**Hand-over after the customer visit: strain wave gear reducer for a robot joint**

The customer builds joints for a large car maker's robots. That car maker reopens prices every year, so they want a sound middle-priced unit, 10,000 a year. Its mounting sizes must stay frozen while we take cost out. They exchange failed units whole.

**What it must do**
- Reduce by 100. The control accepts 2% either way if the ratio is exact.
- Give 87 Nm at 2,000 rpm input, 204 Nm at start and stop, and 369 Nm in an emergency stop.
- Run at up to 5,500 rpm input, 3,500 on average.
- Reach 87 Nm from their motor's 1.2 Nm.
- Have no backlash, and under 1 arcmin of lost motion at 4% of rated torque.
- Carry the next link without another bearing: 2,500 N.

**What it fits**
- Housing: bore 114 H7, twelve M4 bolts on a 106 mm circle.
- Link: bore 88 H7, sixteen M4 bolts on a 77 mm circle. The link's face has a central recess 1 mm deep.
- Input: an 11 mm shaft with a 4 x 4 key, running in its own two bearings. They must know what thrust to expect. Their hub or puller uses four M5 screws on a 32 mm circle.
- Cables pass outside the joint, so the centre is free for the shaft.

**Limits**
- Nothing wider than the housing bore.
- At most 45 mm long over everything, and 1.7 kg.
- Grease lubrication, up to 70 °C, in any position. Their covers close both ends of the joint. The gap between turning output and fixed housing is ours to seal.

They gave no figure for tilting moment. I have asked.

## Design

**What the torque does inside a 114 mm bore**

The link bolts on 77 mm and the housing bolts on 106 mm leave three zones: gear inside, bearing between, housing bolts outside.

- Teeth: at a radius of about 31.9 mm, 369 Nm is 369,000 / 31.9 = 11.6 kN round the mesh.
- Motor: 87 / 101 / 1.2 = 0.72, so the gear needs 72% efficiency.
- Fatigue: the sleeve is bent through two waves per input turn. At 3,500 rpm that is 420,000 an hour, or ten million in a day, so it must be designed for endless life.

**Four choices of layout**

| Question | Chosen | Rejected | Why it loses |
|---|---|---|---|
| Shape of the flexible sleeve | Hat, flange outward to the housing bolts | Cup, bolted through its floor | An M4 at 4 Nm clamps about 5 kN. Twelve on a 40 mm circle hold 12 x 5,000 x 0.15 x 0.020 = 180 Nm; on 106 mm they hold 477 Nm |
| Output bearing | Crossed rollers running in our own two rings | Two thin ball bearings | Only 10.25 mm lies between link threads and housing holes; an ordinary thin bearing, 85 x 110 mm, has a 12.5 mm section |
| Getting the rollers in | One-piece rings, a notch and a plug | Split outer ring | Its preload would depend on the customer's housing bolts |
| Driving the cam | Solid, keyed | Floating coupling | The shaft is already centred by its own bearings; the coupling only adds pieces |

**Teeth and wave**

A two-lobed wave needs two teeth of difference, so 200 and 202 teeth give 101 with the sleeve held and 100 with the ring held. Module 0.3 asks for a wave of 0.3 x 2 / 2 = 0.3 mm, inside the 0.4 mm that the flexible ball bearing allows. That bearing is 61.341 mm outside. The ring's tooth roots then lie at radius 32.16, 4.1 mm inside the link holes, so there is little room for a larger gear. A 50 mm bearing would raise the tooth force by more than a fifth.

The sleeve tilts about its diaphragm, so the wave grows toward the mouth. I fit the mesh 6 mm behind the mouth, where the wave is 0.28 mm and the teeth engage 0.325 mm deep. Toward the mouth the sleeve's gaps and tips sink by 0.08 mm. Toward the rear its tips fall by 0.15 mm, so that they don't strike where the wave is low.

**A sleeve that bends and still holds torque**

The wall is 0.3 mm. At 204 Nm its shear is 204,000 / (2π x 30.82² x 0.3) = 114 MPa, and at 369 Nm it is 206 MPa. A thicker wall would lower this but raise the bending stress, which I estimate at 190 MPa in the bend. The diaphragm is also 0.3 mm thick and runs out to a 4 mm flange.

The sleeve goes in from behind. Its teeth are 63.6 mm across, so the inner ring's bore is 64.2 mm.

**The output bearing between two bolt circles**

Forty 6 mm rollers stand on a 90 mm circle, each lying across the last. The outer ring's bore is 91 mm and the inner ring's rim 89 mm, so each roller bears on about 4.6 mm in both rings. The raceway is 0.002 mm smaller than the rollers, which removes play. I estimate the static capacity at about 33 kN, 13 times the link's 2.5 kN.

The outer ring is tight: 1.2 mm of steel between the raceway's root relief and the housing holes.

Rollers enter through a 12 mm notch behind the rollers' plane. The plug that closes it carries part of the raceway. Two dowels place it, and it is ground together with its own ring.

**Materials and processes at 10,000 a year**

| Piece | Material | Process | What that asks of the shape |
|---|---|---|---|
| Flexspline (sleeve) | 42CrMo4, 36 HRC | Forged hat, turned, bore ground, hobbed on a mandrel, tumbled, tooth roots and bend peened with fine shot | Tooth band tapers into the wall |
| Circular spline | 42CrMo4, 30 HRC | Forged, turned, drilled, ground, broached | Teeth run straight through |
| Outer and inner ring | 100Cr6, raceways 60 HRC | Forged, turned, drilled, hardened, ground, blackened | Relief at the raceway root |
| Loading plug | 100Cr6, 60 HRC | Milled, hardened, ground in its ring | Flat sides, clear of the notch |
| Cam | C45 | Turned from bar, oval milled, broached | Keyway right through |
| Roller spacer | PA6 | Injection moulded, 400,000 a year | Saddles open to each mould half |

Forging suits the volume. Cut from solid bar, the hat would start at π/4 x 114² x 36.1 mm³, or 2.9 kg, for a piece of about 0.15 kg.

Bought: flexible bearing, rollers, lip seal 88 x 99 x 6, two O-rings, dowels and screws. There are no cables or hoses.

**Input side**

The cam is an oval of 45.83 x 44.63 mm. In an emergency stop it sees 369 / 101 / 0.72 = 5.1 Nm, or 930 N on the key. Over 18 x 1.5 mm that is 34 MPa, which C45, yielding at about 305 MPa, carries easily. The customer's shaft should allow for about 170 N of thrust either way. This is an estimate for starts and stops, and an emergency stop gives more: 170 x 369 / 204 = 307 N, which the shaft's bearings must also take.

**Assembly and service**

1. Nest the two rings, feed rollers and spacers through the notch, and close it with the plug pushed inward against its dowels.
2. Press in the lip seal from the front.
3. Lay the large O-ring, insert the sleeve from behind and fit its four screws.
4. Press the flexible bearing on the cam and push both into the sleeve's mouth.
5. Slide the circular spline over the oval, gap to tooth, and fit its four screws.

For regreasing, the cam pulls out by its M5 holes. Cams come in nine classes of wave, 0.003 mm apart, and each measured pair of splines takes the lowest that leaves no backlash. Cam, splines, plug and ring therefore stay together, which suits a customer who exchanges whole units.

**Check against the brief**

- Ratio: met, exactly 101 with the housing held, which is 1% above 100 where the control accepts 2%.
- 87, 204 and 369 Nm: to be tested. The link's sixteen bolts hold 16 x 5,000 x 0.15 x 0.0385 = 462 Nm, but tooth and sleeve life are unproven. This and the housing's 477 Nm assume class 12.9 bolts set at 4 Nm, like ours; the customer must confirm that. If the sleeve breaks, the link falls even with the motor braked, so its tooth roots and bend are peened with fine shot; tumbling alone would give up some fatigue margin. Its life, and whether the thin wall stays true, must be tested.
- 5,500 rpm: to be tested. The ordinary flexible bearing is offered for 3,000 rpm, so the supplier must confirm ours, both for this peak and for 3,500 rpm on average.
- 1.2 Nm motor: to be tested. It suffices only if efficiency reaches 72%.
- Backlash and lost motion: to be tested; I estimate 0.5 arcmin.
- 2,500 N: to be tested. The estimated capacity covers it where it acts through the bearing's centre; a link's weight acts further out, and that tilting moment stays open until the customer gives it.
- Mounting sizes: met where the brief gives them. The pilots are 114 h7 and 88 h7, with twelve M4 holes on 106 mm and sixteen on 77 mm; the cam has an 11 H7 bore, a keyway for the 4 x 4 key and four M5 threads on 32 mm. The cam and the sleeve's mouth stand 0.6 mm into the 1 mm recess. Its width is still to be asked: it must clear the mouth, about 64 mm across when sprung. The housing can seat flat on the rear face, because the sleeve's four screws are countersunk M3, flush in the 4 mm flange. Raised heads would need four pockets in the housing, which the brief doesn't give us; countersunk M4 heads, 9 mm wide and centred 4 mm from the edge, would break through the flange's rim.
- Thrust on the input shaft: to be tested; I estimate 170 N at starts and stops, and 307 N in an emergency stop.
- Diameter: met, 114 h7 in the 114 H7 bore. Length: met, 36.1 mm against 45 mm, as the rear screws lie flush.
- Mass: met. The pieces add up to about 1.46 kg, under the limit of 1.7 kg, to be weighed.
- Grease and sealing: the lip seal closes the output gap, and O-rings close the two joints beside it. Tightness in every position and running at 70 °C are to be tested.
- Price: not costed. Matching cams and grinding each plug in its ring are the first places to look for savings.

design.py (build123d, millimetres) builds the pieces and their assembly, and ends with product, the parts list, where each made piece names the folder of its shop programs. Its other words: bodies: what moves as one, the first standing still; joins: how the copies of a body hold; joints: a tree, each at 0 in the pose drawn; couples: gears, screws, belts and cables; order: each copy with the way it comes from, and how far; show: about six seconds of the product at work; stands: false if it is held, hung or bolted down; mounted: what a wall, door or bench holds; hosted: borne by the machine named in part_of; part_of: the larger machine; carries: the load of its use; yearly: how many are made in a year; spec: the ratings, loads, sizes and flows of such a product; tolerances: datums, sizes and fits that matter, by piece.

FILE: design.py
"""Hat-type strain wave gear unit, size 25, ratio 100, with a solid cam and a crossed roller output bearing."""

from math import acos, atan, cos, degrees, hypot, pi, radians, sin, sqrt, tan

from build123d import *


# Every ring is drawn about Z, with its front face (the cam's side) at z = 0 and its body below.
EDGE = 0.5  # chamfer of outer edges
LEAD = 0.3  # lead-in of pilots and seats
HOLE_EDGE = 0.2  # chamfer of holes and thin rings
PILOT_PLAY = 0.02  # on the diameter, off the spigot
RUNOUT = 0.02  # of pilots and seats to their piece's register

# Threads and ISO 4762 screws: diameter, pitch, tap drill, clearance hole, head across and high, key
M3 = dict(d=3, pitch=0.5, drill=2.5, clear=3.4, head=5.5, high=3, key=2.5)
M4 = dict(d=4, pitch=0.7, drill=3.3, clear=4.5, head=7, high=4, key=3)
M5 = dict(d=5, pitch=0.8, drill=4.2)
M3_FLAT = dict(d=3, pitch=0.5, cone=6.72, head=6, key=2)  # ISO 10642, countersunk: cone to its sharp edge, head as blunted
FRONT_SCREW_L, REAR_SCREW_L, PLUG_SCREW_L = 12, 10, 8
M4_THREAD, M4_DRILLED = 8, 10.5  # depths of blind holes
M3_THREAD, M3_DRILLED = 6.5, 8.5
DRILL_POINT = 140

# Flexible ball bearing, size 25; catalogue sizes while it is round
FLEX_BORE, FLEX_OD, FLEX_W = 45.212, 61.341, 9.015
BALL_D, BALLS = 5.556, 23
BALL_CIRCLE = (FLEX_BORE + FLEX_OD) / 2
BALL_GROOVE = 0.3  # depth of the raceways
BALL_PRESS = 0.035  # the rings are drawn this far into every ball, though they press only those near the long axis
CAGE_T, CAGE_BARS, POCKET_D = 3.8, 1.3, 5.9  # radial thickness, bar tips before the balls' plane, pockets
CAGE_BACK = 4.2  # back ring behind the balls' plane
WAVE = 0.3  # in the balls' plane the cam springs bearing and flexspline out and in by this much; the bearing allows 0.4

# Cam; input face: bore 11 H7 with a DIN 6885 keyway for a 4 x 4 key
CAM_BORE, KEY_W, KEY_OVER = 11, 4, 12.8
CAM_PRESS = 0.02  # in the bearing's bore: it only takes up the bearing's radial clearance, so the wave keeps its height
CAM_CLASS, CAM_CLASSES = 0.003, 9  # ovals of one girth are cut and gauged in classes of wave; a measured pair of splines takes the lowest that leaves no backlash
CAM_R = (FLEX_BORE + CAM_PRESS) / 2
CAM_T, COLLAR_D = 11.5, 47.5  # the bearing stops on the collar
CAM_L, HUB_D, HUB_FILLET = 18, 20, 1  # hub
CAM_CIRCLE, CAM_HOLES = 32, 4
PROUD = 0.6  # wave generator and flexspline mouth before the circular spline

# Circular spline; output face: pilot 88 h7, 16 x M4 on 77
SPLINE_D, SPLINE_T = 88, 9.5
OUTPUT_CIRCLE, OUTPUT_HOLES = 77, 16
FRONT_SCREWS, FRONT_SCREW_ANGLE = 4, 2.5 * 360 / OUTPUT_HOLES
FRONT_SINK_D, FRONT_SINK = 7.5, 4.2
SPIGOT_D, SPIGOT_L = 67, 3
SMALL_CORD, SMALL_GROOVE_W, SMALL_GROOVE = 1, 1.5, 0.75  # O-ring 67 x 1
SMALL_GROOVE_D = SPIGOT_D + 0.3  # the groove's inner wall: its cutter passes clear of the spigot's grinding stock
SPLINE_L = SPLINE_T + SPIGOT_L

# Outer ring; housing face: pilot 114 h7, 12 x M4 on 106
OUTER_D, OUTER_W, OUTER_AT = 114, 21, 10.5
HOUSING_CIRCLE, HOUSING_HOLES = 106, 12
OUTER_BORE = 91  # also centres the flexspline
HOUSING_START, REAR_SCREWS = 180 / HOUSING_HOLES, 4  # the rear screws stand midway between holes
BIG_RING_D, BIG_CORD, BIG_GROOVE_W, BIG_GROOVE = 94, 1.8, 2.4, 1.35  # O-ring 94 x 1.8

# Oil seal 88 x 99 x 6, a size made for this bearing, in an H8 seat
SEAL_OD, SEAL_W, SEAL_SUNK = 99, 6, 0.5
SEAL_PRESS, LIP_PRESS = 0.15, 0.3  # a side: the jacket into its seat, the main lip into its track
SEAL_POCKETS, SEAL_POCKET_R, SEAL_POCKET, SEAL_FACE = 15, 47, (1.2, 4, 0.4), 0.2
SEAL_STEP_D, SEAL_STEP = 97, 1  # grease room behind the lip
GARTER_R, GARTER_D, GARTER_AT = 45.9, 1.4, 4.4
CASE_R, CASE_T, CASE_AT, CASE_LEG = 48.9, 0.5, 1.1, 2.4  # the steel angle ring in the rubber
SEAL_SEAT = SEAL_SUNK + SEAL_W

# Crossed rollers
ROLLER_D, ROLLER_L, ROLLERS, ROLLER_CIRCLE = 6, 5.9, 40, 90
RACE_AT = 23  # the rollers' plane behind the output face
PRELOAD = 0.002  # the raceway is this much smaller than the rollers: 0.006 on the diameter, about 100 N on each
RACE_HALF = (ROLLER_D - PRELOAD) / sqrt(2)  # half the diagonal of the square raceway
RELIEF_W, RELIEF = 0.9, 0.3
SPACER_D, SPACER_L, SPACER_HOLE, SADDLE_R = 5, 2.6, 1.5, 3.1
SPACER_WEB = 1  # gauged into classes of 0.02, which are mixed at loading to leave 1 to 2 of play round the ring: too little for a spacer to fall over

# Inner ring and loading plug
INNER_W, INNER_BORE, PILOT_DEPTH = 19, 64.2, 6
LAND_D, TRACK_L = 89, 8  # behind the seal's track the rim rises, so that 4.6 of each roller bears on both rings
PLUG_W, PLUG_R, PLUG_ANGLE = 12, 37.5, -3.5 * 360 / OUTPUT_HOLES
PLUG_PLAY = 0.15  # off the plug's width: the dowels alone place it, and its sides stay clear of the milled notch
PLUG_SINK_D, PLUG_SINK = 6, 3.1
PIN_D, PIN_L = 2, 6  # two ISO 2338 m6 dowels, shut in between blind H7 holes
PIN_DRILL, PIN_DRILLED, PIN_REAMED = 1.9, 4, 3.3  # in ring and plug alike
PINS = [(-3, -4), (-3, 4)]  # outward and sideways from the plug's screw
PLUG_T = SPLINE_T + INNER_W - RACE_AT

# Flexspline
FLANGE_T = 4
FLANGE_AT = PROUD + OUTER_AT + OUTER_W  # from the mouth
WALL, DIAPHRAGM, BEND_R = 0.3, 0.3, 1.2  # thin, so that the wave stresses the bend by only 190 MPa
DIAPHRAGM_BAND = 0.02  # each way, on both of its faces
BAND_L, BAND_TAPER = 13, 3
FLANGE_PILOT, RECESS_D, RECESS_R = 2, 89, 0.8  # the pilot is well in its bore before the flange meets the O-ring
FLEX_L, DIAPHRAGM_AT = FLANGE_AT + FLANGE_T, FLANGE_AT - FLANGE_PILOT

# Gear: sprung by the cam, the teeth mesh on its long axis and pass 0.2 to 0.4 apart on its short one
FLEX_TEETH, RING_TEETH = 200, 202
MODULE, PRESSURE_ANGLE, SHIFT = 0.3, 14.5, 5.4
HOB_THIN, HOB_ROUND = 0.1, 0.38 * MODULE  # a thin hob with full round tips leaves stout teeth, hollow flanks and a round root
TOOTH_H, ENGAGED, TIP_ROOM = 0.55, 0.325, 0.08  # flexspline tooth; depth of mesh and room over its tip, on the crest
FLANK_ANGLE = 24  # of the flexspline's working flanks as hobbed, and so of the circular spline's
RING_TIP_ROUND, RING_ROOT_ROUND = 0.2, 0.05  # the round tips clear the flexspline's root, and lead its teeth in when torque winds it up
BROACH_STOCK = 0.05  # the broach forms these tips too
# The tube tilts about its diaphragm, so the wave grows toward the mouth: the mesh is fitted just behind the balls, and relieved to both ends.
MESH_AT = 6  # from the mouth
CREST = WAVE * (DIAPHRAGM_AT - MESH_AT) / (DIAPHRAGM_AT - FLEX_W / 2)  # the wave there
MOUTH_SHIFT, MOUTH_DROP = 5.15, 0.08  # toward the mouth gaps and tips sink evenly, so that the flanks bear along their length
REAR_DROP_AT, REAR_DROP = 7.5, 0.15  # toward the rear, where the wave is low, the tips fall so as not to strike
PITCH_R = MODULE * FLEX_TEETH / 2
FLEX_TIP_R = PITCH_R + MODULE * (SHIFT - 1.25) + TOOTH_H
RING_TIP_R = FLEX_TIP_R + CREST - ENGAGED
RING_ROOT_R = FLEX_TIP_R + CREST + TIP_ROOM

# Angles as the unit stands, anticlockwise seen from the front
HOUSING_TURN, CAM_TURN, BALL_TURN, OUTPUT_TURN, SEAL_TURN = 45, 34.5, 5.5, -2, 14.5
GAP_TURN = CAM_TURN - (CAM_TURN - HOUSING_TURN) * FLEX_TEETH / RING_TEETH  # of the circular spline's first gap: tooth faces gap on the long axis

DOWN = (Align.CENTER, Align.CENTER, Align.MAX)
UP = (Align.CENTER, Align.CENTER, Align.MIN)


def polar(r, angle):
    return r * cos(radians(angle)), r * sin(radians(angle))


def corners(sketch, *points):
    """The sketch's corners at these points."""
    return [sketch.vertices().sort_by_distance((x, y, 0))[0] for x, y in points]


def tooth_width(r, shift=SHIFT):
    """Thickness of a flexspline tooth near its tip, at radius r."""
    alpha = radians(PRESSURE_ANGLE)
    here = acos(PITCH_R * cos(alpha) / r)
    return 2 * r * ((pi / 2 + 2 * shift * tan(alpha) + HOB_THIN / MODULE) / FLEX_TEETH + tan(alpha) - alpha - tan(here) + here)


def hobbed(lean, shift):
    """The point of a gap's root or flank that the hob's round tip cuts where it leans so many degrees."""
    alpha, lean = radians(PRESSURE_ANGLE), radians(lean)
    land = MODULE * (pi / 4 - 1.25 * tan(alpha)) - HOB_THIN / 2 - HOB_ROUND * tan(pi / 4 - alpha / 2)
    across, up = land + HOB_ROUND * sin(lean), PITCH_R + MODULE * (shift - 1.25) + HOB_ROUND * (1 - cos(lean))
    rolled = (up - PITCH_R) * tan(lean)
    return polar(hypot(rolled, up), degrees((across + rolled) / PITCH_R - atan(rolled / up)))


def flex_gap(shift):
    """The gap between two flexspline teeth, about +X, as the hob cuts it."""
    top = FLEX_TIP_R + TIP_ROOM
    side = [*(hobbed(lean, shift) for lean in (30, 50, 62, 70)), polar(top, 180 / FLEX_TEETH - degrees(tooth_width(top, shift) / 2 / top))]
    with BuildSketch() as gap:
        with BuildLine():
            flanks = Spline(*[(x, -y) for x, y in reversed(side)], (PITCH_R + MODULE * (shift - 1.25), 0), *side)
            Line(flanks @ 1, flanks @ 0)
        make_face()
    return gap.sketch


def ring_teeth():
    """Outline of the circular spline's toothed bore: each gap fits a flexspline tooth on the crest of the wave, without play."""
    half, slope = tooth_width(FLEX_TIP_R) / 2, tan(radians(FLANK_ANGLE))
    side = [(RING_ROOT_R, half - TIP_ROOM * slope), (RING_TIP_R, half + ENGAGED * slope), polar(RING_TIP_R, 180 / RING_TEETH)]
    with BuildLine() as gap:
        FilletPolyline(*[(x, -y) for x, y in reversed(side)], *side, radius=[RING_TIP_ROUND, RING_ROOT_ROUND, RING_ROOT_ROUND, RING_TIP_ROUND])
    with BuildSketch() as outline:
        with BuildLine():
            with PolarLocations(0, RING_TEETH, GAP_TURN - OUTPUT_TURN):
                add(gap.line)
        make_face()
    return outline.sketch


def vee(side, land_r, z):
    """Section of a V raceway with its root relief, from the front: side is 1 in the outer ring, -1 in the inner."""
    root = ROLLER_CIRCLE / 2 + side * RACE_HALF
    mouth, neck = abs(root - land_r), RELIEF_W / 2
    half = [(land_r, mouth), (root - side * neck, neck), (root + side * RELIEF, neck)]
    return [(r, z + h) for r, h in half] + [(r, z - h) for r, h in reversed(half)]


def blind_hole(d, depth, drill, drilled):
    """A blind hole below z = 0, tapped or reamed to d, with its chamfer and the drill's point."""
    r, core = d / 2, drill / 2
    point = core / tan(radians(DRILL_POINT / 2))
    with BuildPart() as hole:
        with BuildSketch(Plane.XZ):
            Polygon((0, 0), (0, -drilled - point), (core, -drilled), (core, -depth), (r, -depth), (r, -HOLE_EDGE), (r + HOLE_EDGE, 0), align=None)
        revolve(axis=Axis.Z)
    return hole.part


def tapped_hole(screw, thread, drilled):
    return blind_hole(screw["d"], thread, screw["drill"], drilled)


def make_flexspline():
    """Tube, bend, diaphragm and flange in one."""
    # Round, as it is machined; the oval wave generator is drawn 0.3 into the wall that it springs into mesh
    bore, tube = FLEX_OD / 2, FLEX_OD / 2 + WALL
    pilot, rim, recess = (OUTER_BORE - PILOT_PLAY) / 2, OUTER_D / 2, RECESS_D / 2
    front, back = -DIAPHRAGM_AT, -DIAPHRAGM_AT - DIAPHRAGM
    tips = [(FLEX_TIP_R - REAR_DROP, -BAND_L), (FLEX_TIP_R, -REAR_DROP_AT), (FLEX_TIP_R, -MESH_AT), (FLEX_TIP_R - MOUTH_DROP, 0)]
    gaps = [Pos(0, 0, -depth) * flex_gap(shift) for depth, shift in ((0, MOUTH_SHIFT), (MESH_AT, SHIFT), (BAND_L + BAND_TAPER, SHIFT))]
    with BuildPart() as gap:
        loft(gaps, ruled=True)
    with BuildPart() as flexspline:
        with BuildSketch(Plane.XZ) as section:
            Polygon((bore, 0), (bore, back), (recess, back), (recess, -FLEX_L), (rim, -FLEX_L), (rim, -FLANGE_AT), (pilot, -FLANGE_AT), (pilot, front),
                    (tube, front), (tube, -BAND_L - BAND_TAPER), *tips, align=None)
            fillet(corners(section, (tube, front)), BEND_R)
            fillet(corners(section, (bore, back)), BEND_R + WALL)
            fillet(corners(section, (recess, back)), RECESS_R)
            chamfer(corners(section, (rim, -FLEX_L), (recess, -FLEX_L), (rim, -FLANGE_AT), (pilot, front), (bore, 0)), LEAD)
            chamfer(corners(section, tips[-1]), HOLE_EDGE)
        revolve(axis=Axis.Z)
        with Locations((0, 0, -FLANGE_AT)):
            with PolarLocations(HOUSING_CIRCLE / 2, HOUSING_HOLES, HOUSING_START):
                Hole(M4["clear"] / 2)
        with Locations(Plane.YX.offset(FLEX_L)):  # the rear screws lie flush, so that the housing seats flat
            with PolarLocations(HOUSING_CIRCLE / 2, REAR_SCREWS):
                CounterSinkHole(M3["clear"] / 2, M3_FLAT["cone"] / 2, counter_sink_angle=90)
        with PolarLocations(0, FLEX_TEETH, 180 / FLEX_TEETH):  # the first tooth stands on +X
            add(gap.part, mode=Mode.SUBTRACT)
    return flexspline.part


def make_circular_spline():
    rim, spigot = SPLINE_D / 2, (SPIGOT_D - PILOT_PLAY) / 2
    bore, teeth = RING_TIP_R - BROACH_STOCK, ring_teeth()
    with BuildPart() as spline:
        with BuildSketch(Plane.XZ) as section:
            Polygon((bore, 0), (bore, -SPLINE_L), (spigot, -SPLINE_L), (spigot, -SPLINE_T), (rim, -SPLINE_T), (rim, 0), align=None)
            chamfer(corners(section, (rim, 0), (rim, -SPLINE_T), (bore, 0)), EDGE)
            chamfer(corners(section, (bore, -SPLINE_L), (spigot, -SPLINE_L)), LEAD)
        revolve(axis=Axis.Z)
        with BuildSketch(Plane.XY.offset(-SPLINE_T)):  # O-ring groove
            Circle(SMALL_GROOVE_D / 2 + SMALL_GROOVE_W)
            Circle(SMALL_GROOVE_D / 2, mode=Mode.SUBTRACT)
        extrude(amount=SMALL_GROOVE, mode=Mode.SUBTRACT)
        with PolarLocations(OUTPUT_CIRCLE / 2, OUTPUT_HOLES):
            Hole(M4["clear"] / 2)
        with PolarLocations(OUTPUT_CIRCLE / 2, FRONT_SCREWS, FRONT_SCREW_ANGLE):
            CounterBoreHole(M4["clear"] / 2, FRONT_SINK_D / 2, FRONT_SINK)
        with BuildSketch():
            add(teeth)
        extrude(amount=-SPLINE_L, mode=Mode.SUBTRACT)
    return spline.part


def make_cam():
    """The oval's long axis lies along X, the keyway on its short one."""
    collar, hub = COLLAR_D / 2, HUB_D / 2
    with BuildPart() as cam:
        with BuildSketch():
            Ellipse(CAM_R + WAVE, CAM_R - WAVE)
        extrude(amount=-FLEX_W)
        chamfer(cam.edges().group_by(Axis.Z)[-1], LEAD)
        with BuildSketch(Plane.XZ) as section:
            Polygon((0, -FLEX_W), (0, -CAM_L), (hub, -CAM_L), (hub, -CAM_T), (collar, -CAM_T), (collar, -FLEX_W), align=None)
            chamfer(corners(section, (hub, -CAM_L), (collar, -CAM_T)), EDGE)
            fillet(corners(section, (hub, -CAM_T)), HUB_FILLET)
        revolve(axis=Axis.Z)
        with Locations(Plane.XY, Plane.YX.offset(CAM_L)):
            CounterSinkHole(CAM_BORE / 2, CAM_BORE / 2 + LEAD, counter_sink_angle=90)
        with PolarLocations(CAM_CIRCLE / 2, CAM_HOLES):
            CounterSinkHole(M5["d"] / 2, M5["d"] / 2 + HOLE_EDGE, counter_sink_angle=90)
        with BuildSketch():
            Rectangle(KEY_W, KEY_OVER - CAM_BORE / 2, align=(Align.CENTER, Align.MAX))
        extrude(amount=-CAM_L, mode=Mode.SUBTRACT)
    return cam.part


def make_outer_ring():
    rim, bore, seat, step = OUTER_D / 2, OUTER_BORE / 2, SEAL_OD / 2, SEAL_STEP_D / 2
    screw_hole = tapped_hole(M3, M3_THREAD, M3_DRILLED)
    with BuildPart() as ring:
        with BuildSketch(Plane.XZ) as section:
            Polygon((seat, 0), (seat, -SEAL_SEAT), (step, -SEAL_SEAT), (step, -SEAL_SEAT - SEAL_STEP), (bore, -SEAL_SEAT - SEAL_STEP),
                    *vee(1, bore, OUTER_AT - RACE_AT), (bore, -OUTER_W), (rim, -OUTER_W), (rim, 0), align=None)
            chamfer(corners(section, (rim, 0), (seat, 0)), EDGE)
            chamfer(corners(section, (rim, -OUTER_W), (bore, -OUTER_W)), LEAD)
        revolve(axis=Axis.Z)
        with BuildSketch(Plane.XY.offset(-OUTER_W)):  # O-ring groove
            Circle(BIG_RING_D / 2 + BIG_GROOVE_W)
            Circle(BIG_RING_D / 2, mode=Mode.SUBTRACT)
        extrude(amount=BIG_GROOVE, mode=Mode.SUBTRACT)
        with PolarLocations(HOUSING_CIRCLE / 2, HOUSING_HOLES, HOUSING_START):
            CounterSinkHole(M4["clear"] / 2, M4["clear"] / 2 + HOLE_EDGE, counter_sink_angle=90)
        with Locations(Plane.YX.offset(OUTER_W)):
            with PolarLocations(HOUSING_CIRCLE / 2, REAR_SCREWS):
                add(screw_hole, mode=Mode.SUBTRACT)
    return ring.part


def inner_ring_blank():
    """The inner ring as turned and ground; the loading plug carries on its shape."""
    track, land, pilot, bore = SPLINE_D / 2, LAND_D / 2, SPIGOT_D / 2, INNER_BORE / 2
    with BuildPart() as blank:
        with BuildSketch(Plane.XZ) as section:
            Polygon((track, 0), (pilot, 0), (pilot, -PILOT_DEPTH), (bore, bore - pilot - PILOT_DEPTH), (bore, -INNER_W), (land, -INNER_W),
                    *reversed(vee(-1, land, SPLINE_T - RACE_AT)), (land, track - land - TRACK_L), (track, -TRACK_L), align=None)
            chamfer(corners(section, (track, 0), (land, -INNER_W), (bore, -INNER_W)), EDGE)
            chamfer(corners(section, (pilot, 0)), LEAD)
        revolve(axis=Axis.Z)
    return blank.part


def make_inner_ring():
    blank, bolt_hole, plug_hole = inner_ring_blank(), tapped_hole(M4, M4_THREAD, M4_DRILLED), tapped_hole(M3, M3_THREAD, M3_DRILLED)
    pin_hole = blind_hole(PIN_D, PIN_REAMED, PIN_DRILL, PIN_DRILLED)
    with BuildPart() as ring:
        add(blank)
        with PolarLocations(OUTPUT_CIRCLE / 2, OUTPUT_HOLES):
            add(bolt_hole, mode=Mode.SUBTRACT)
        with PolarLocations(OUTPUT_CIRCLE / 2, FRONT_SCREWS, FRONT_SCREW_ANGLE):
            add(bolt_hole, mode=Mode.SUBTRACT)
        with Locations(Rot(0, 0, PLUG_ANGLE) * Pos(PLUG_R, 0, PLUG_T - INNER_W) * Rot(180, 0, 0)):  # the floor of the loading notch
            Box(2 * PLUG_W, PLUG_W, PLUG_T, align=UP, mode=Mode.SUBTRACT)
            add(plug_hole, mode=Mode.SUBTRACT)
            with Locations(*PINS):
                add(pin_hole, mode=Mode.SUBTRACT)
    return ring.part


def make_loading_plug():
    """About its screw, with the face that seats in the notch at z = 0. It is ground with its own ring, pinned and screwed into it, so its flank lies flush."""
    # For the grinding and again after the loading it is screwed down while pushed inward against its dowels, as the rollers push it: their play can't shift the flank.
    # The edges of the two joints are stoned 0.005 low over 0.5 and drawn sharp
    ring, pin_hole = inner_ring_blank(), blind_hole(PIN_D, PIN_REAMED, PIN_DRILL, PIN_DRILLED)
    with BuildPart() as plug:
        Box(2 * PLUG_W, PLUG_W - PLUG_PLAY, PLUG_T, align=DOWN)
        chamfer(plug.edges().filter_by(Axis.X).group_by(Axis.Z)[-1], LEAD)
        with Locations((-PLUG_R, 0, INNER_W - PLUG_T)):
            add(ring, mode=Mode.INTERSECT)
        with Locations(*PINS):
            add(pin_hole, mode=Mode.SUBTRACT)
        with Locations(Plane.YX.offset(PLUG_T)):
            CounterBoreHole(M3["clear"] / 2, PLUG_SINK_D / 2, PLUG_SINK)
    return plug.part


def make_plug_pin():
    with BuildPart() as pin:
        Cylinder(PIN_D / 2, PIN_L, align=UP)
        chamfer(pin.edges().filter_by(GeomType.CIRCLE), HOLE_EDGE)
    return pin.part


def make_roller_spacer():
    """A disc with a saddle on each face, the one across the other, and a hole for grease."""
    with BuildPart() as spacer:
        Cylinder(SPACER_D / 2, SPACER_L)
        for side, lying in ((1, (0, 90, 0)), (-1, (90, 0, 0))):
            with Locations((0, 0, side * (SADDLE_R + SPACER_WEB / 2))):
                Cylinder(SADDLE_R, 2 * SPACER_D, rotation=lying, mode=Mode.SUBTRACT)
        Hole(SPACER_HOLE / 2)
    return spacer.part


def make_roller():
    with BuildPart() as roller:
        Cylinder(ROLLER_D / 2, ROLLER_L)
        fillet(roller.edges().filter_by(GeomType.CIRCLE), LEAD)
    return roller.part


def make_flexible_ring(side):
    """Outer (1) or inner (-1) ring of the flexible bearing, oval as it sits on the cam."""
    middle, groove_r = BALL_CIRCLE / 2, 0.52 * BALL_D
    seat, land = (FLEX_OD if side > 0 else FLEX_BORE) / 2, middle + side * (BALL_D / 2 - BALL_GROOVE)
    with BuildPart() as ring:
        with BuildLine() as oval:
            EllipticalCenterArc((0, 0), middle + WAVE, middle - WAVE, start_angle=0, arc_size=360)
        with BuildSketch(Plane.XZ) as section:
            with Locations(((seat + land) / 2 + WAVE, -FLEX_W / 2)):
                Rectangle(abs(seat - land), FLEX_W)
            chamfer(section.vertices(), HOLE_EDGE)
            with Locations((middle + WAVE + side * (BALL_D / 2 - BALL_PRESS - groove_r), -FLEX_W / 2)):
                Circle(groove_r, mode=Mode.SUBTRACT)
        sweep(path=oval.line, is_frenet=True)
    return ring.part


def make_ball():
    with BuildPart() as ball:
        Sphere(BALL_D / 2, rotation=(0, 90, 0))
    return ball.part


def ball_track():
    """Radius and angle of each ball, as it rides the oval."""
    angles = [BALL_TURN + 360 * k / BALLS for k in range(BALLS)]
    return [(BALL_CIRCLE / 2 + WAVE * cos(radians(2 * (a - CAM_TURN))), a) for a in angles]


def make_ball_cage():
    """A round comb about the balls' plane: a back ring, and a bar between each two balls that snaps over them."""
    with BuildPart() as pocket:  # drawn out along the radius, as its ball rises and falls with the oval
        with BuildSketch():
            SlotCenterToCenter(2 * WAVE, POCKET_D)
            split(bisect_by=Plane.XZ)
        revolve(axis=Axis.X)
    with BuildPart() as cage:
        with BuildSketch(Plane.XY.offset(-CAGE_BACK)):
            Circle((BALL_CIRCLE + CAGE_T) / 2)
            Circle((BALL_CIRCLE - CAGE_T) / 2, mode=Mode.SUBTRACT)
        extrude(amount=CAGE_BACK + CAGE_BARS)
        with PolarLocations(BALL_CIRCLE / 2, BALLS, BALL_TURN):
            add(pocket.part, mode=Mode.SUBTRACT)
    return cage.part


def make_seal_case():
    with BuildPart() as case:
        with BuildSketch(Plane.XZ):
            with Locations((CASE_R, -CASE_AT)):
                Rectangle(CASE_LEG, CASE_T, align=Align.MAX)
                Rectangle(CASE_T, SEAL_W - CASE_AT - CASE_T, align=Align.MAX)
        revolve(axis=Axis.Z)
    return case.part


def make_seal_garter():
    with BuildPart() as spring:
        with Locations((0, 0, -GARTER_AT)):
            Torus(GARTER_R, GARTER_D / 2)
    return spring.part


def make_oil_seal():
    """Rubber over a steel case, with a dust lip in front and the sprung main lip behind."""
    shaft, rim, case = SPLINE_D / 2, SEAL_OD / 2, make_seal_case()
    face = [(rim - 0.4, 0), (rim - 1.2, 0), (rim - 1.4, -SEAL_FACE), (shaft + 1.7, -SEAL_FACE)]
    dust_lip = [(shaft + 1.3, -0.8), (shaft + 0.3, -0.1), (shaft, -0.3), (shaft + 1, -1.7)]
    main_lip = [(shaft + 0.7, -3.2), (shaft - LIP_PRESS, -4.6), (shaft + 0.7, -5.5), (GARTER_R, -5.5), (GARTER_R - 0.2, -3.2), (shaft + 2.2, -1.9)]
    jacket = [(CASE_R - CASE_LEG, -CASE_AT - CASE_T), (CASE_R - CASE_T, -CASE_AT - CASE_T), (CASE_R - CASE_T, -SEAL_W), (rim - 0.4, -SEAL_W), (rim + SEAL_PRESS, 0.8 - SEAL_W), (rim + SEAL_PRESS, -0.6)]
    with BuildPart() as seal:
        with BuildSketch(Plane.XZ):
            Polygon(*face, *dust_lip, *main_lip, *jacket, align=None)
            with Locations((GARTER_R, -GARTER_AT)):
                Circle(GARTER_D / 2, mode=Mode.SUBTRACT)
        revolve(axis=Axis.Z)
        add(case, mode=Mode.SUBTRACT)
        with Locations((0, 0, -SEAL_FACE)):
            with PolarLocations(SEAL_POCKET_R, SEAL_POCKETS):
                Box(*SEAL_POCKET, align=DOWN, mode=Mode.SUBTRACT)
    return seal.part


def make_o_ring(bore, cord):
    with BuildPart() as ring:
        Torus((bore + cord) / 2, cord / 2)
    return ring.part


def make_cap_screw(size, length):
    with BuildPart() as screw:
        Cylinder(size["head"] / 2, size["high"], align=UP)
        fillet(screw.edges().sort_by(Axis.Z)[-1], size["d"] / 10)
        Cylinder(size["d"] / 2, length, align=DOWN)
        chamfer(screw.edges().sort_by(Axis.Z)[0], 0.7 * size["pitch"])
        with BuildSketch(Plane.XY.offset(size["high"])):
            RegularPolygon(size["key"] / 2, 6, major_radius=False)
        extrude(amount=-0.55 * size["high"], mode=Mode.SUBTRACT)
        with Locations((0, 0, size["high"])):
            Cone(0.45 * size["key"], 0.65 * size["key"], 0.15 * size["key"], align=DOWN, mode=Mode.SUBTRACT)
    return screw.part


def make_flat_screw(size, length):
    """Countersunk, with the top of its head at z = 0."""
    shank, cone, head, point = size["d"] / 2, size["cone"] / 2, size["head"] / 2, 0.7 * size["pitch"]
    with BuildPart() as screw:
        with BuildSketch(Plane.XZ):
            Polygon((0, 0), (0, -length), (shank - point, -length), (shank, point - length), (shank, shank - cone), (head, head - cone), (head, 0), align=None)
        revolve(axis=Axis.Z)
        with BuildSketch():
            RegularPolygon(size["key"] / 2, 6, major_radius=False)
        extrude(amount=-0.55 * size["key"], mode=Mode.SUBTRACT)
    return screw.part


# The unit stands on its rim, with the output face at y = 0.
AXIS_Z = OUTER_D / 2
REAR_AT, BALLS_AT, SEAL_AT = OUTER_AT + OUTER_W, FLEX_W / 2 - PROUD, OUTER_AT + SEAL_SUNK
NOTCH_TURN, ROLLER_STEP = OUTPUT_TURN + PLUG_ANGLE, 360 / ROLLERS
FLIP = Rot(180, 0, 0)


def at(depth, turn=0, r=0):
    """A place so far behind the output face, turned about the axis and r out from it; its Z points to the front."""
    return Pos(0, depth, AXIS_Z) * Rot(90, 0, 0) * Rot(0, 0, turn) * Pos(r, 0, 0)


def between_rollers(k):
    """The place of the spacer after roller k: on the shortest line between the two rollers' axes, where both saddles lie flush."""
    half = radians(ROLLER_STEP / 2)
    r, lean = ROLLER_CIRCLE / 2 * cos(half) / (1 + sin(half) ** 2), degrees(atan(sin(half)))
    return at(RACE_AT, NOTCH_TURN + (k + 0.5) * ROLLER_STEP, r) * Rot(lean * (-1) ** k, 0, 0) * Rot(0, 45 * (-1) ** k, 0) * Rot(-90, 0, 0)


# Each roller lies across its neighbours.
roller_places = [at(RACE_AT, NOTCH_TURN + k * ROLLER_STEP, ROLLER_CIRCLE / 2) * Rot(0, 45 * (-1) ** k, 0) for k in range(ROLLERS)]
ball_places = [at(BALLS_AT, a, r) for r, a in ball_track()]

if __name__ == "__main__":
    roller, spacer, ball, pin = make_roller(), make_roller_spacer(), make_ball(), make_plug_pin()
    front_screw, rear_screw = make_cap_screw(M4, FRONT_SCREW_L), make_flat_screw(M3_FLAT, REAR_SCREW_L)
    assembly = Compound(children=[
        at(OUTER_AT, HOUSING_TURN) * make_outer_ring(),  # Outer ring-1
        at(-PROUD, HOUSING_TURN) * make_flexspline(),  # Flexspline-1
        at(0, OUTPUT_TURN) * make_circular_spline(),  # Circular spline-1
        at(SPLINE_T, OUTPUT_TURN) * make_inner_ring(),  # Inner ring-1
        at(RACE_AT, NOTCH_TURN, PLUG_R) * make_loading_plug(),  # Loading plug-1
        at(RACE_AT + PLUG_T - PLUG_SINK, NOTCH_TURN, PLUG_R) * FLIP * make_cap_screw(M3, PLUG_SCREW_L),  # Plug screw-1
        *[at(RACE_AT + PIN_L / 2, NOTCH_TURN, PLUG_R) * Pos(x, y) * pin for x, y in PINS],  # Plug pin
        *[place * roller for place in roller_places],  # Roller
        *[between_rollers(k) * spacer for k in range(ROLLERS)],  # Roller spacer
        at(SEAL_AT, SEAL_TURN) * make_oil_seal(),  # Oil seal-1
        at(SEAL_AT) * make_seal_case(),  # Seal case-1
        at(SEAL_AT) * make_seal_garter(),  # Seal garter-1
        at(SPLINE_T - SMALL_GROOVE / 2) * make_o_ring(SPIGOT_D, SMALL_CORD),  # Spigot O-ring-1
        at(REAR_AT - BIG_GROOVE / 2) * make_o_ring(BIG_RING_D, BIG_CORD),  # Flange O-ring-1
        *[at(FRONT_SINK, OUTPUT_TURN + FRONT_SCREW_ANGLE + 360 * k / FRONT_SCREWS, OUTPUT_CIRCLE / 2) * front_screw for k in range(FRONT_SCREWS)],  # Front screw
        *[at(REAR_AT + FLANGE_T, HOUSING_TURN + 360 * k / REAR_SCREWS, HOUSING_CIRCLE / 2) * FLIP * rear_screw for k in range(REAR_SCREWS)],  # Rear screw
        at(-PROUD, CAM_TURN) * make_cam(),  # Cam-1
        at(-PROUD, CAM_TURN) * make_flexible_ring(-1),  # Flexible inner ring-1
        at(-PROUD, CAM_TURN) * make_flexible_ring(1),  # Flexible outer ring-1
        at(BALLS_AT) * make_ball_cage(),  # Ball cage-1
        *[place * ball for place in ball_places],  # Ball
    ])

FRONT, REAR = [0, -1, 0], [0, 1, 0]
GEAR_CENTRE, RACE_CENTRE = [0, BALLS_AT, AXIS_Z], [0, RACE_AT, AXIS_Z]
RATIO = RING_TEETH / (RING_TEETH - FLEX_TEETH)  # 101 with the flexspline held, 100 with the circular spline held
RATED_NM, MOMENTARY_NM = 87, 369  # at the output: rated at 2,000 rpm in, and in an emergency stop; 204 at start and stop
TOP_RPM = 5500  # at the input
BALL_PACE = (1 - BALL_D / BALL_CIRCLE) / 2  # turns of a rolling set for one of its inner ring
ROLLER_PACE = (1 - ROLLER_D / sqrt(2) / ROLLER_CIRCLE) / 2
BEARING = f"flexible ball bearing {FLEX_BORE} x {FLEX_OD} x {FLEX_W}, 12.9 kN, for {TOP_RPM} rpm in grease"
SEAL = f"radial shaft seal {SPLINE_D} x {SEAL_OD} x {SEAL_W} NBR with dust lip"


def copies(name, count):
    return [f"{name}-{k + 1}" for k in range(count)]


def hinge(name, on, moves, centre, axis=FRONT):
    return {"name": name, "type": "hinge", "on": on, "moves": moves, "at": centre, "axis": axis}


def rolling(joint, drive, ratio, element, ring):
    return {"follows": joint, "drive": drive, "ratio": ratio, "between": [element, ring], "friction": True, "planet": True}


def band(d, z, size, **more):
    """The tolerance of a round face about its piece's axis."""
    return {"at": [d / 2, 0, z], "size": size, **more}


def fed(copy, steps):
    """Goes in at the notch, slides down the raceway's front flank, and is pushed so many roller steps round."""
    x, z = polar(-RACE_HALF, NOTCH_TURN)
    return {"put": [copy], "turn": {"at": RACE_CENTRE, "axis": FRONT, "angle": -steps * ROLLER_STEP}, "path": [[x, RACE_HALF, z], [0, 15, 0]]}


balls, rollers, spacers, pins = copies("Ball", BALLS), copies("Roller", ROLLERS), copies("Roller spacer", ROLLERS), copies("Plug pin", len(PINS))
# The raceway fills from its far side toward the notch, both ways round.
steps_round = {copy: (k + ahead + ROLLERS / 2) % ROLLERS - ROLLERS / 2 for row, ahead in ((rollers, 0), (spacers, 0.5)) for k, copy in enumerate(row)}

product = {
    "name": "Strain wave gear unit, hat type, size 25, ratio 100",
    "yearly": 10000,
    "part_of": "robot joint",  # which brings motor, brake, encoders, the input shaft with its bearings, 28 bolts, and the covers that seal the open front and rear
    "stands": False,
    "mounted": ["Outer ring-1"],
    "pieces": {
        "Flexspline": {"folder": "flexspline", "material": "alloy steel 42CrMo4", "finish": "bright steel"},
        "Circular spline": {"folder": "circular_spline", "material": "alloy steel 42CrMo4", "finish": "bright steel"},
        "Cam": {"folder": "cam", "material": "steel C45", "finish": "bright steel"},
        "Outer ring": {"folder": "outer_ring", "material": "bearing steel 100Cr6", "finish": "blackened steel"},
        "Inner ring": {"folder": "inner_ring", "material": "bearing steel 100Cr6", "finish": "blackened steel"},
        "Loading plug": {"folder": "loading_plug", "material": "bearing steel 100Cr6", "finish": "steel"},
        "Roller spacer": {"folder": "roller_spacer", "material": "PA6", "finish": "white plastic"},
        "Roller": {"bought": f"cylindrical bearing roller {ROLLER_D} x {ROLLER_L}, hardened and ground, grade G2, sorted for preload", "material": "bearing steel 100Cr6", "finish": "steel"},
        "Plug pin": {"bought": f"ISO2338 {PIN_D}x{PIN_L}"},
        "Flexible inner ring": {"bought": BEARING, "material": "bearing steel 100Cr6", "finish": "steel"},
        "Flexible outer ring": {"bought": BEARING, "material": "bearing steel 100Cr6", "finish": "steel"},
        "Ball": {"bought": BEARING, "material": "bearing steel 100Cr6", "finish": "chrome"},
        "Ball cage": {"bought": BEARING, "material": "PA6-GF30", "finish": "dark grey plastic"},
        "Oil seal": {"bought": SEAL, "material": "rubber NBR", "finish": "black rubber"},
        "Seal case": {"bought": SEAL, "material": "steel DC01", "finish": "steel"},
        "Seal garter": {"bought": SEAL, "material": "spring steel", "finish": "steel", "grams": 2},
        "Spigot O-ring": {"bought": f"ORING {SPIGOT_D}x{SMALL_CORD}", "material": "rubber NBR"},
        "Flange O-ring": {"bought": f"ORING {BIG_RING_D}x{BIG_CORD}", "material": "rubber NBR"},
        # All screws are class 12.9 and set with threadlocker: M4 at 4 Nm, the plug's M3 at 2 Nm, the rear M3 at 1 Nm to spare the flange's thin rim.
        "Front screw": {"bought": f"ISO4762 M4x{FRONT_SCREW_L}", "finish": "zinc steel"},
        "Rear screw": {"bought": f"ISO10642 M3x{REAR_SCREW_L}", "finish": "zinc steel"},
        "Plug screw": {"bought": f"ISO4762 M3x{PLUG_SCREW_L}", "finish": "blackened steel"},
    },
    "tolerances": {  # the pilots that centre the mesh, the flexspline's wall, and the faces that the host fits
        "Circular spline": {"features": [band(SPIGOT_D - PILOT_PLAY, -(SPLINE_T + SPLINE_L) / 2, "js6"), band(SPLINE_D, -SPLINE_T / 2, "h7", position=RUNOUT)]},
        "Flexspline": {"features": [band(OUTER_BORE - PILOT_PLAY, FLANGE_PILOT / 2 - FLANGE_AT, "js6"), band(OUTER_D, FLANGE_T / 2 - FLEX_L, "h7"),
                                    band(FLEX_OD, -FLEX_W / 2, "H6", position=RUNOUT), band(FLEX_OD + 2 * WALL, -(BAND_L + DIAPHRAGM_AT) / 2, "js7"),
                                    *[{"at": [(FLEX_OD + RECESS_D) / 4, 0, -z], "place": DIAPHRAGM_BAND} for z in (DIAPHRAGM_AT, DIAPHRAGM_AT + DIAPHRAGM)]]},
        "Outer ring": {"features": [band(OUTER_D, -OUTER_W / 2, "h7", position=RUNOUT)]},
        "Cam": {"features": [band(CAM_BORE, -FLEX_W / 2, "H7")]},
    },
    "bodies": {
        "housing": ["Outer ring-1", "Flexspline-1", "Flexible outer ring-1"],  # the last two don't turn, but flex with the cam
        "wave generator": ["Cam-1", "Flexible inner ring-1"],
        "output ring": ["Circular spline-1", "Inner ring-1", "Loading plug-1", "Plug screw-1", *pins, "Spigot O-ring-1", *copies("Front screw", FRONT_SCREWS)],
        "ball set": ["Ball cage-1"],
        "roller set": spacers,
        **{copy.lower(): [copy] for copy in balls + rollers},
    },
    "joins": [
        ["Flexible inner ring-1", "Cam-1", "press"],
        *[[pin, "Inner ring-1", "press"] for pin in pins],
        ["Oil seal-1", "Outer ring-1", "press"],
    ],
    "joints": [
        {**hinge("input", "housing", "wave generator", GEAR_CENTRE), "hosted": True},  # the host's shaft centres the cam and takes its thrust
        hinge("output", "housing", "output ring", RACE_CENTRE),
        hinge("balls", "housing", "ball set", GEAR_CENTRE),  # the balls also rise and fall with the oval
        hinge("rollers", "housing", "roller set", RACE_CENTRE),
        *[hinge(f"{copy} spin", "ball set", copy.lower(), place.position) for copy, place in zip(balls, ball_places)],
        *[hinge(f"{copy} spin", "roller set", copy.lower(), place.position, place.z_axis.direction) for copy, place in zip(rollers, roller_places)],
    ],
    "couples": [
        # The cam drives through its bearing and the flexspline, whose two zones of mesh it carries round: the circular spline gains two teeth a turn.
        {"follows": "output", "drive": "input", "ratio": 1 / RATIO, "between": ["Circular spline-1", "Cam-1"]},
        rolling("balls", "input", BALL_PACE, "Ball-1", "Flexible outer ring-1"),
        rolling("rollers", "output", ROLLER_PACE, "Roller-1", "Outer ring-1"),
        *[rolling(f"{copy} spin", "input", (BALL_PACE - 1) * (2 * r / BALL_D - 1), copy, "Flexible inner ring-1") for copy, (r, _) in zip(balls, ball_track())],
        *[rolling(f"{copy} spin", "output", (ROLLER_PACE - 1) * (ROLLER_CIRCLE / ROLLER_D - 1 / sqrt(2)), copy, "Inner ring-1") for copy in rollers],
    ],
    "order": [
        {"group": "inner", "steps": [{"put": ["Inner ring-1"]}, {"put": pins, "from": REAR, "travel": 15}]},
        {"put": ["Outer ring-1"]},
        {"put": ["@inner"], "from": FRONT, "travel": 30},
        *[fed(copy, steps) for copy, steps in sorted(steps_round.items(), key=lambda item: -abs(item[1]))],
        {"put": ["Loading plug-1"], "from": REAR, "travel": 15},
        {"put": ["Plug screw-1"], "from": REAR, "travel": 15},  # with the plug held inward against its dowels, as it was ground
        {"put": ["Oil seal-1", "Seal case-1", "Seal garter-1"], "from": FRONT, "travel": 15},
        {"put": ["Flange O-ring-1"], "from": REAR, "travel": 10},
        {"put": ["Flexspline-1"], "from": REAR, "travel": 40},
        {"put": copies("Rear screw", REAR_SCREWS), "from": REAR, "travel": 15},
        {"group": "generator", "steps": [{"put": ["Cam-1"]}, {"put": ["Flexible inner ring-1", "Flexible outer ring-1", "Ball cage-1", *balls], "from": FRONT, "travel": 15}]},
        {"put": ["@generator"], "from": FRONT, "travel": 25},  # a slip fit in the free mouth, which it springs oval; the keyway marks the short axis
        {"group": "spline", "steps": [{"put": ["Circular spline-1"]}, {"put": ["Spigot O-ring-1"], "from": REAR, "travel": 10}]},
        {"put": ["@spline"], "from": FRONT, "travel": 15},  # over the oval, gap to tooth at both ends of its long axis; the inner ring is turned to meet the screws
        {"put": copies("Front screw", FRONT_SCREWS), "from": FRONT, "travel": 20},
    ],
    "show": [{"move": {"input": 360}, "seconds": 1.5}, {"move": {"input": 360 * RATIO / 8}, "seconds": 5, "steady": True}],
    "carries": [{"on": ["Circular spline-1"], "newtons": 2500}],  # the customer's figure for the next link, on the output bearing
    "spec": {
        "size": [OUTER_D, PROUD + REAR_AT + FLANGE_T, OUTER_D],
        "grams": 1460,
        "mates": [["Circular spline-1", f"PCD {OUTPUT_CIRCLE}"], ["Outer ring-1", f"PCD {HOUSING_CIRCLE}"], ["Cam-1", f"PCD {CAM_CIRCLE}"]],
        "work": [{"drive": "input", "by": "motor", "out": "output", "travel": 360 / RATIO, "newtons": 1000 * RATED_NM, "rated": 1200}],  # the host motor's N mm, at 72% efficiency
        "loads": [{"joint": "output", "newton_metres": MOMENTARY_NM}],
    },
}
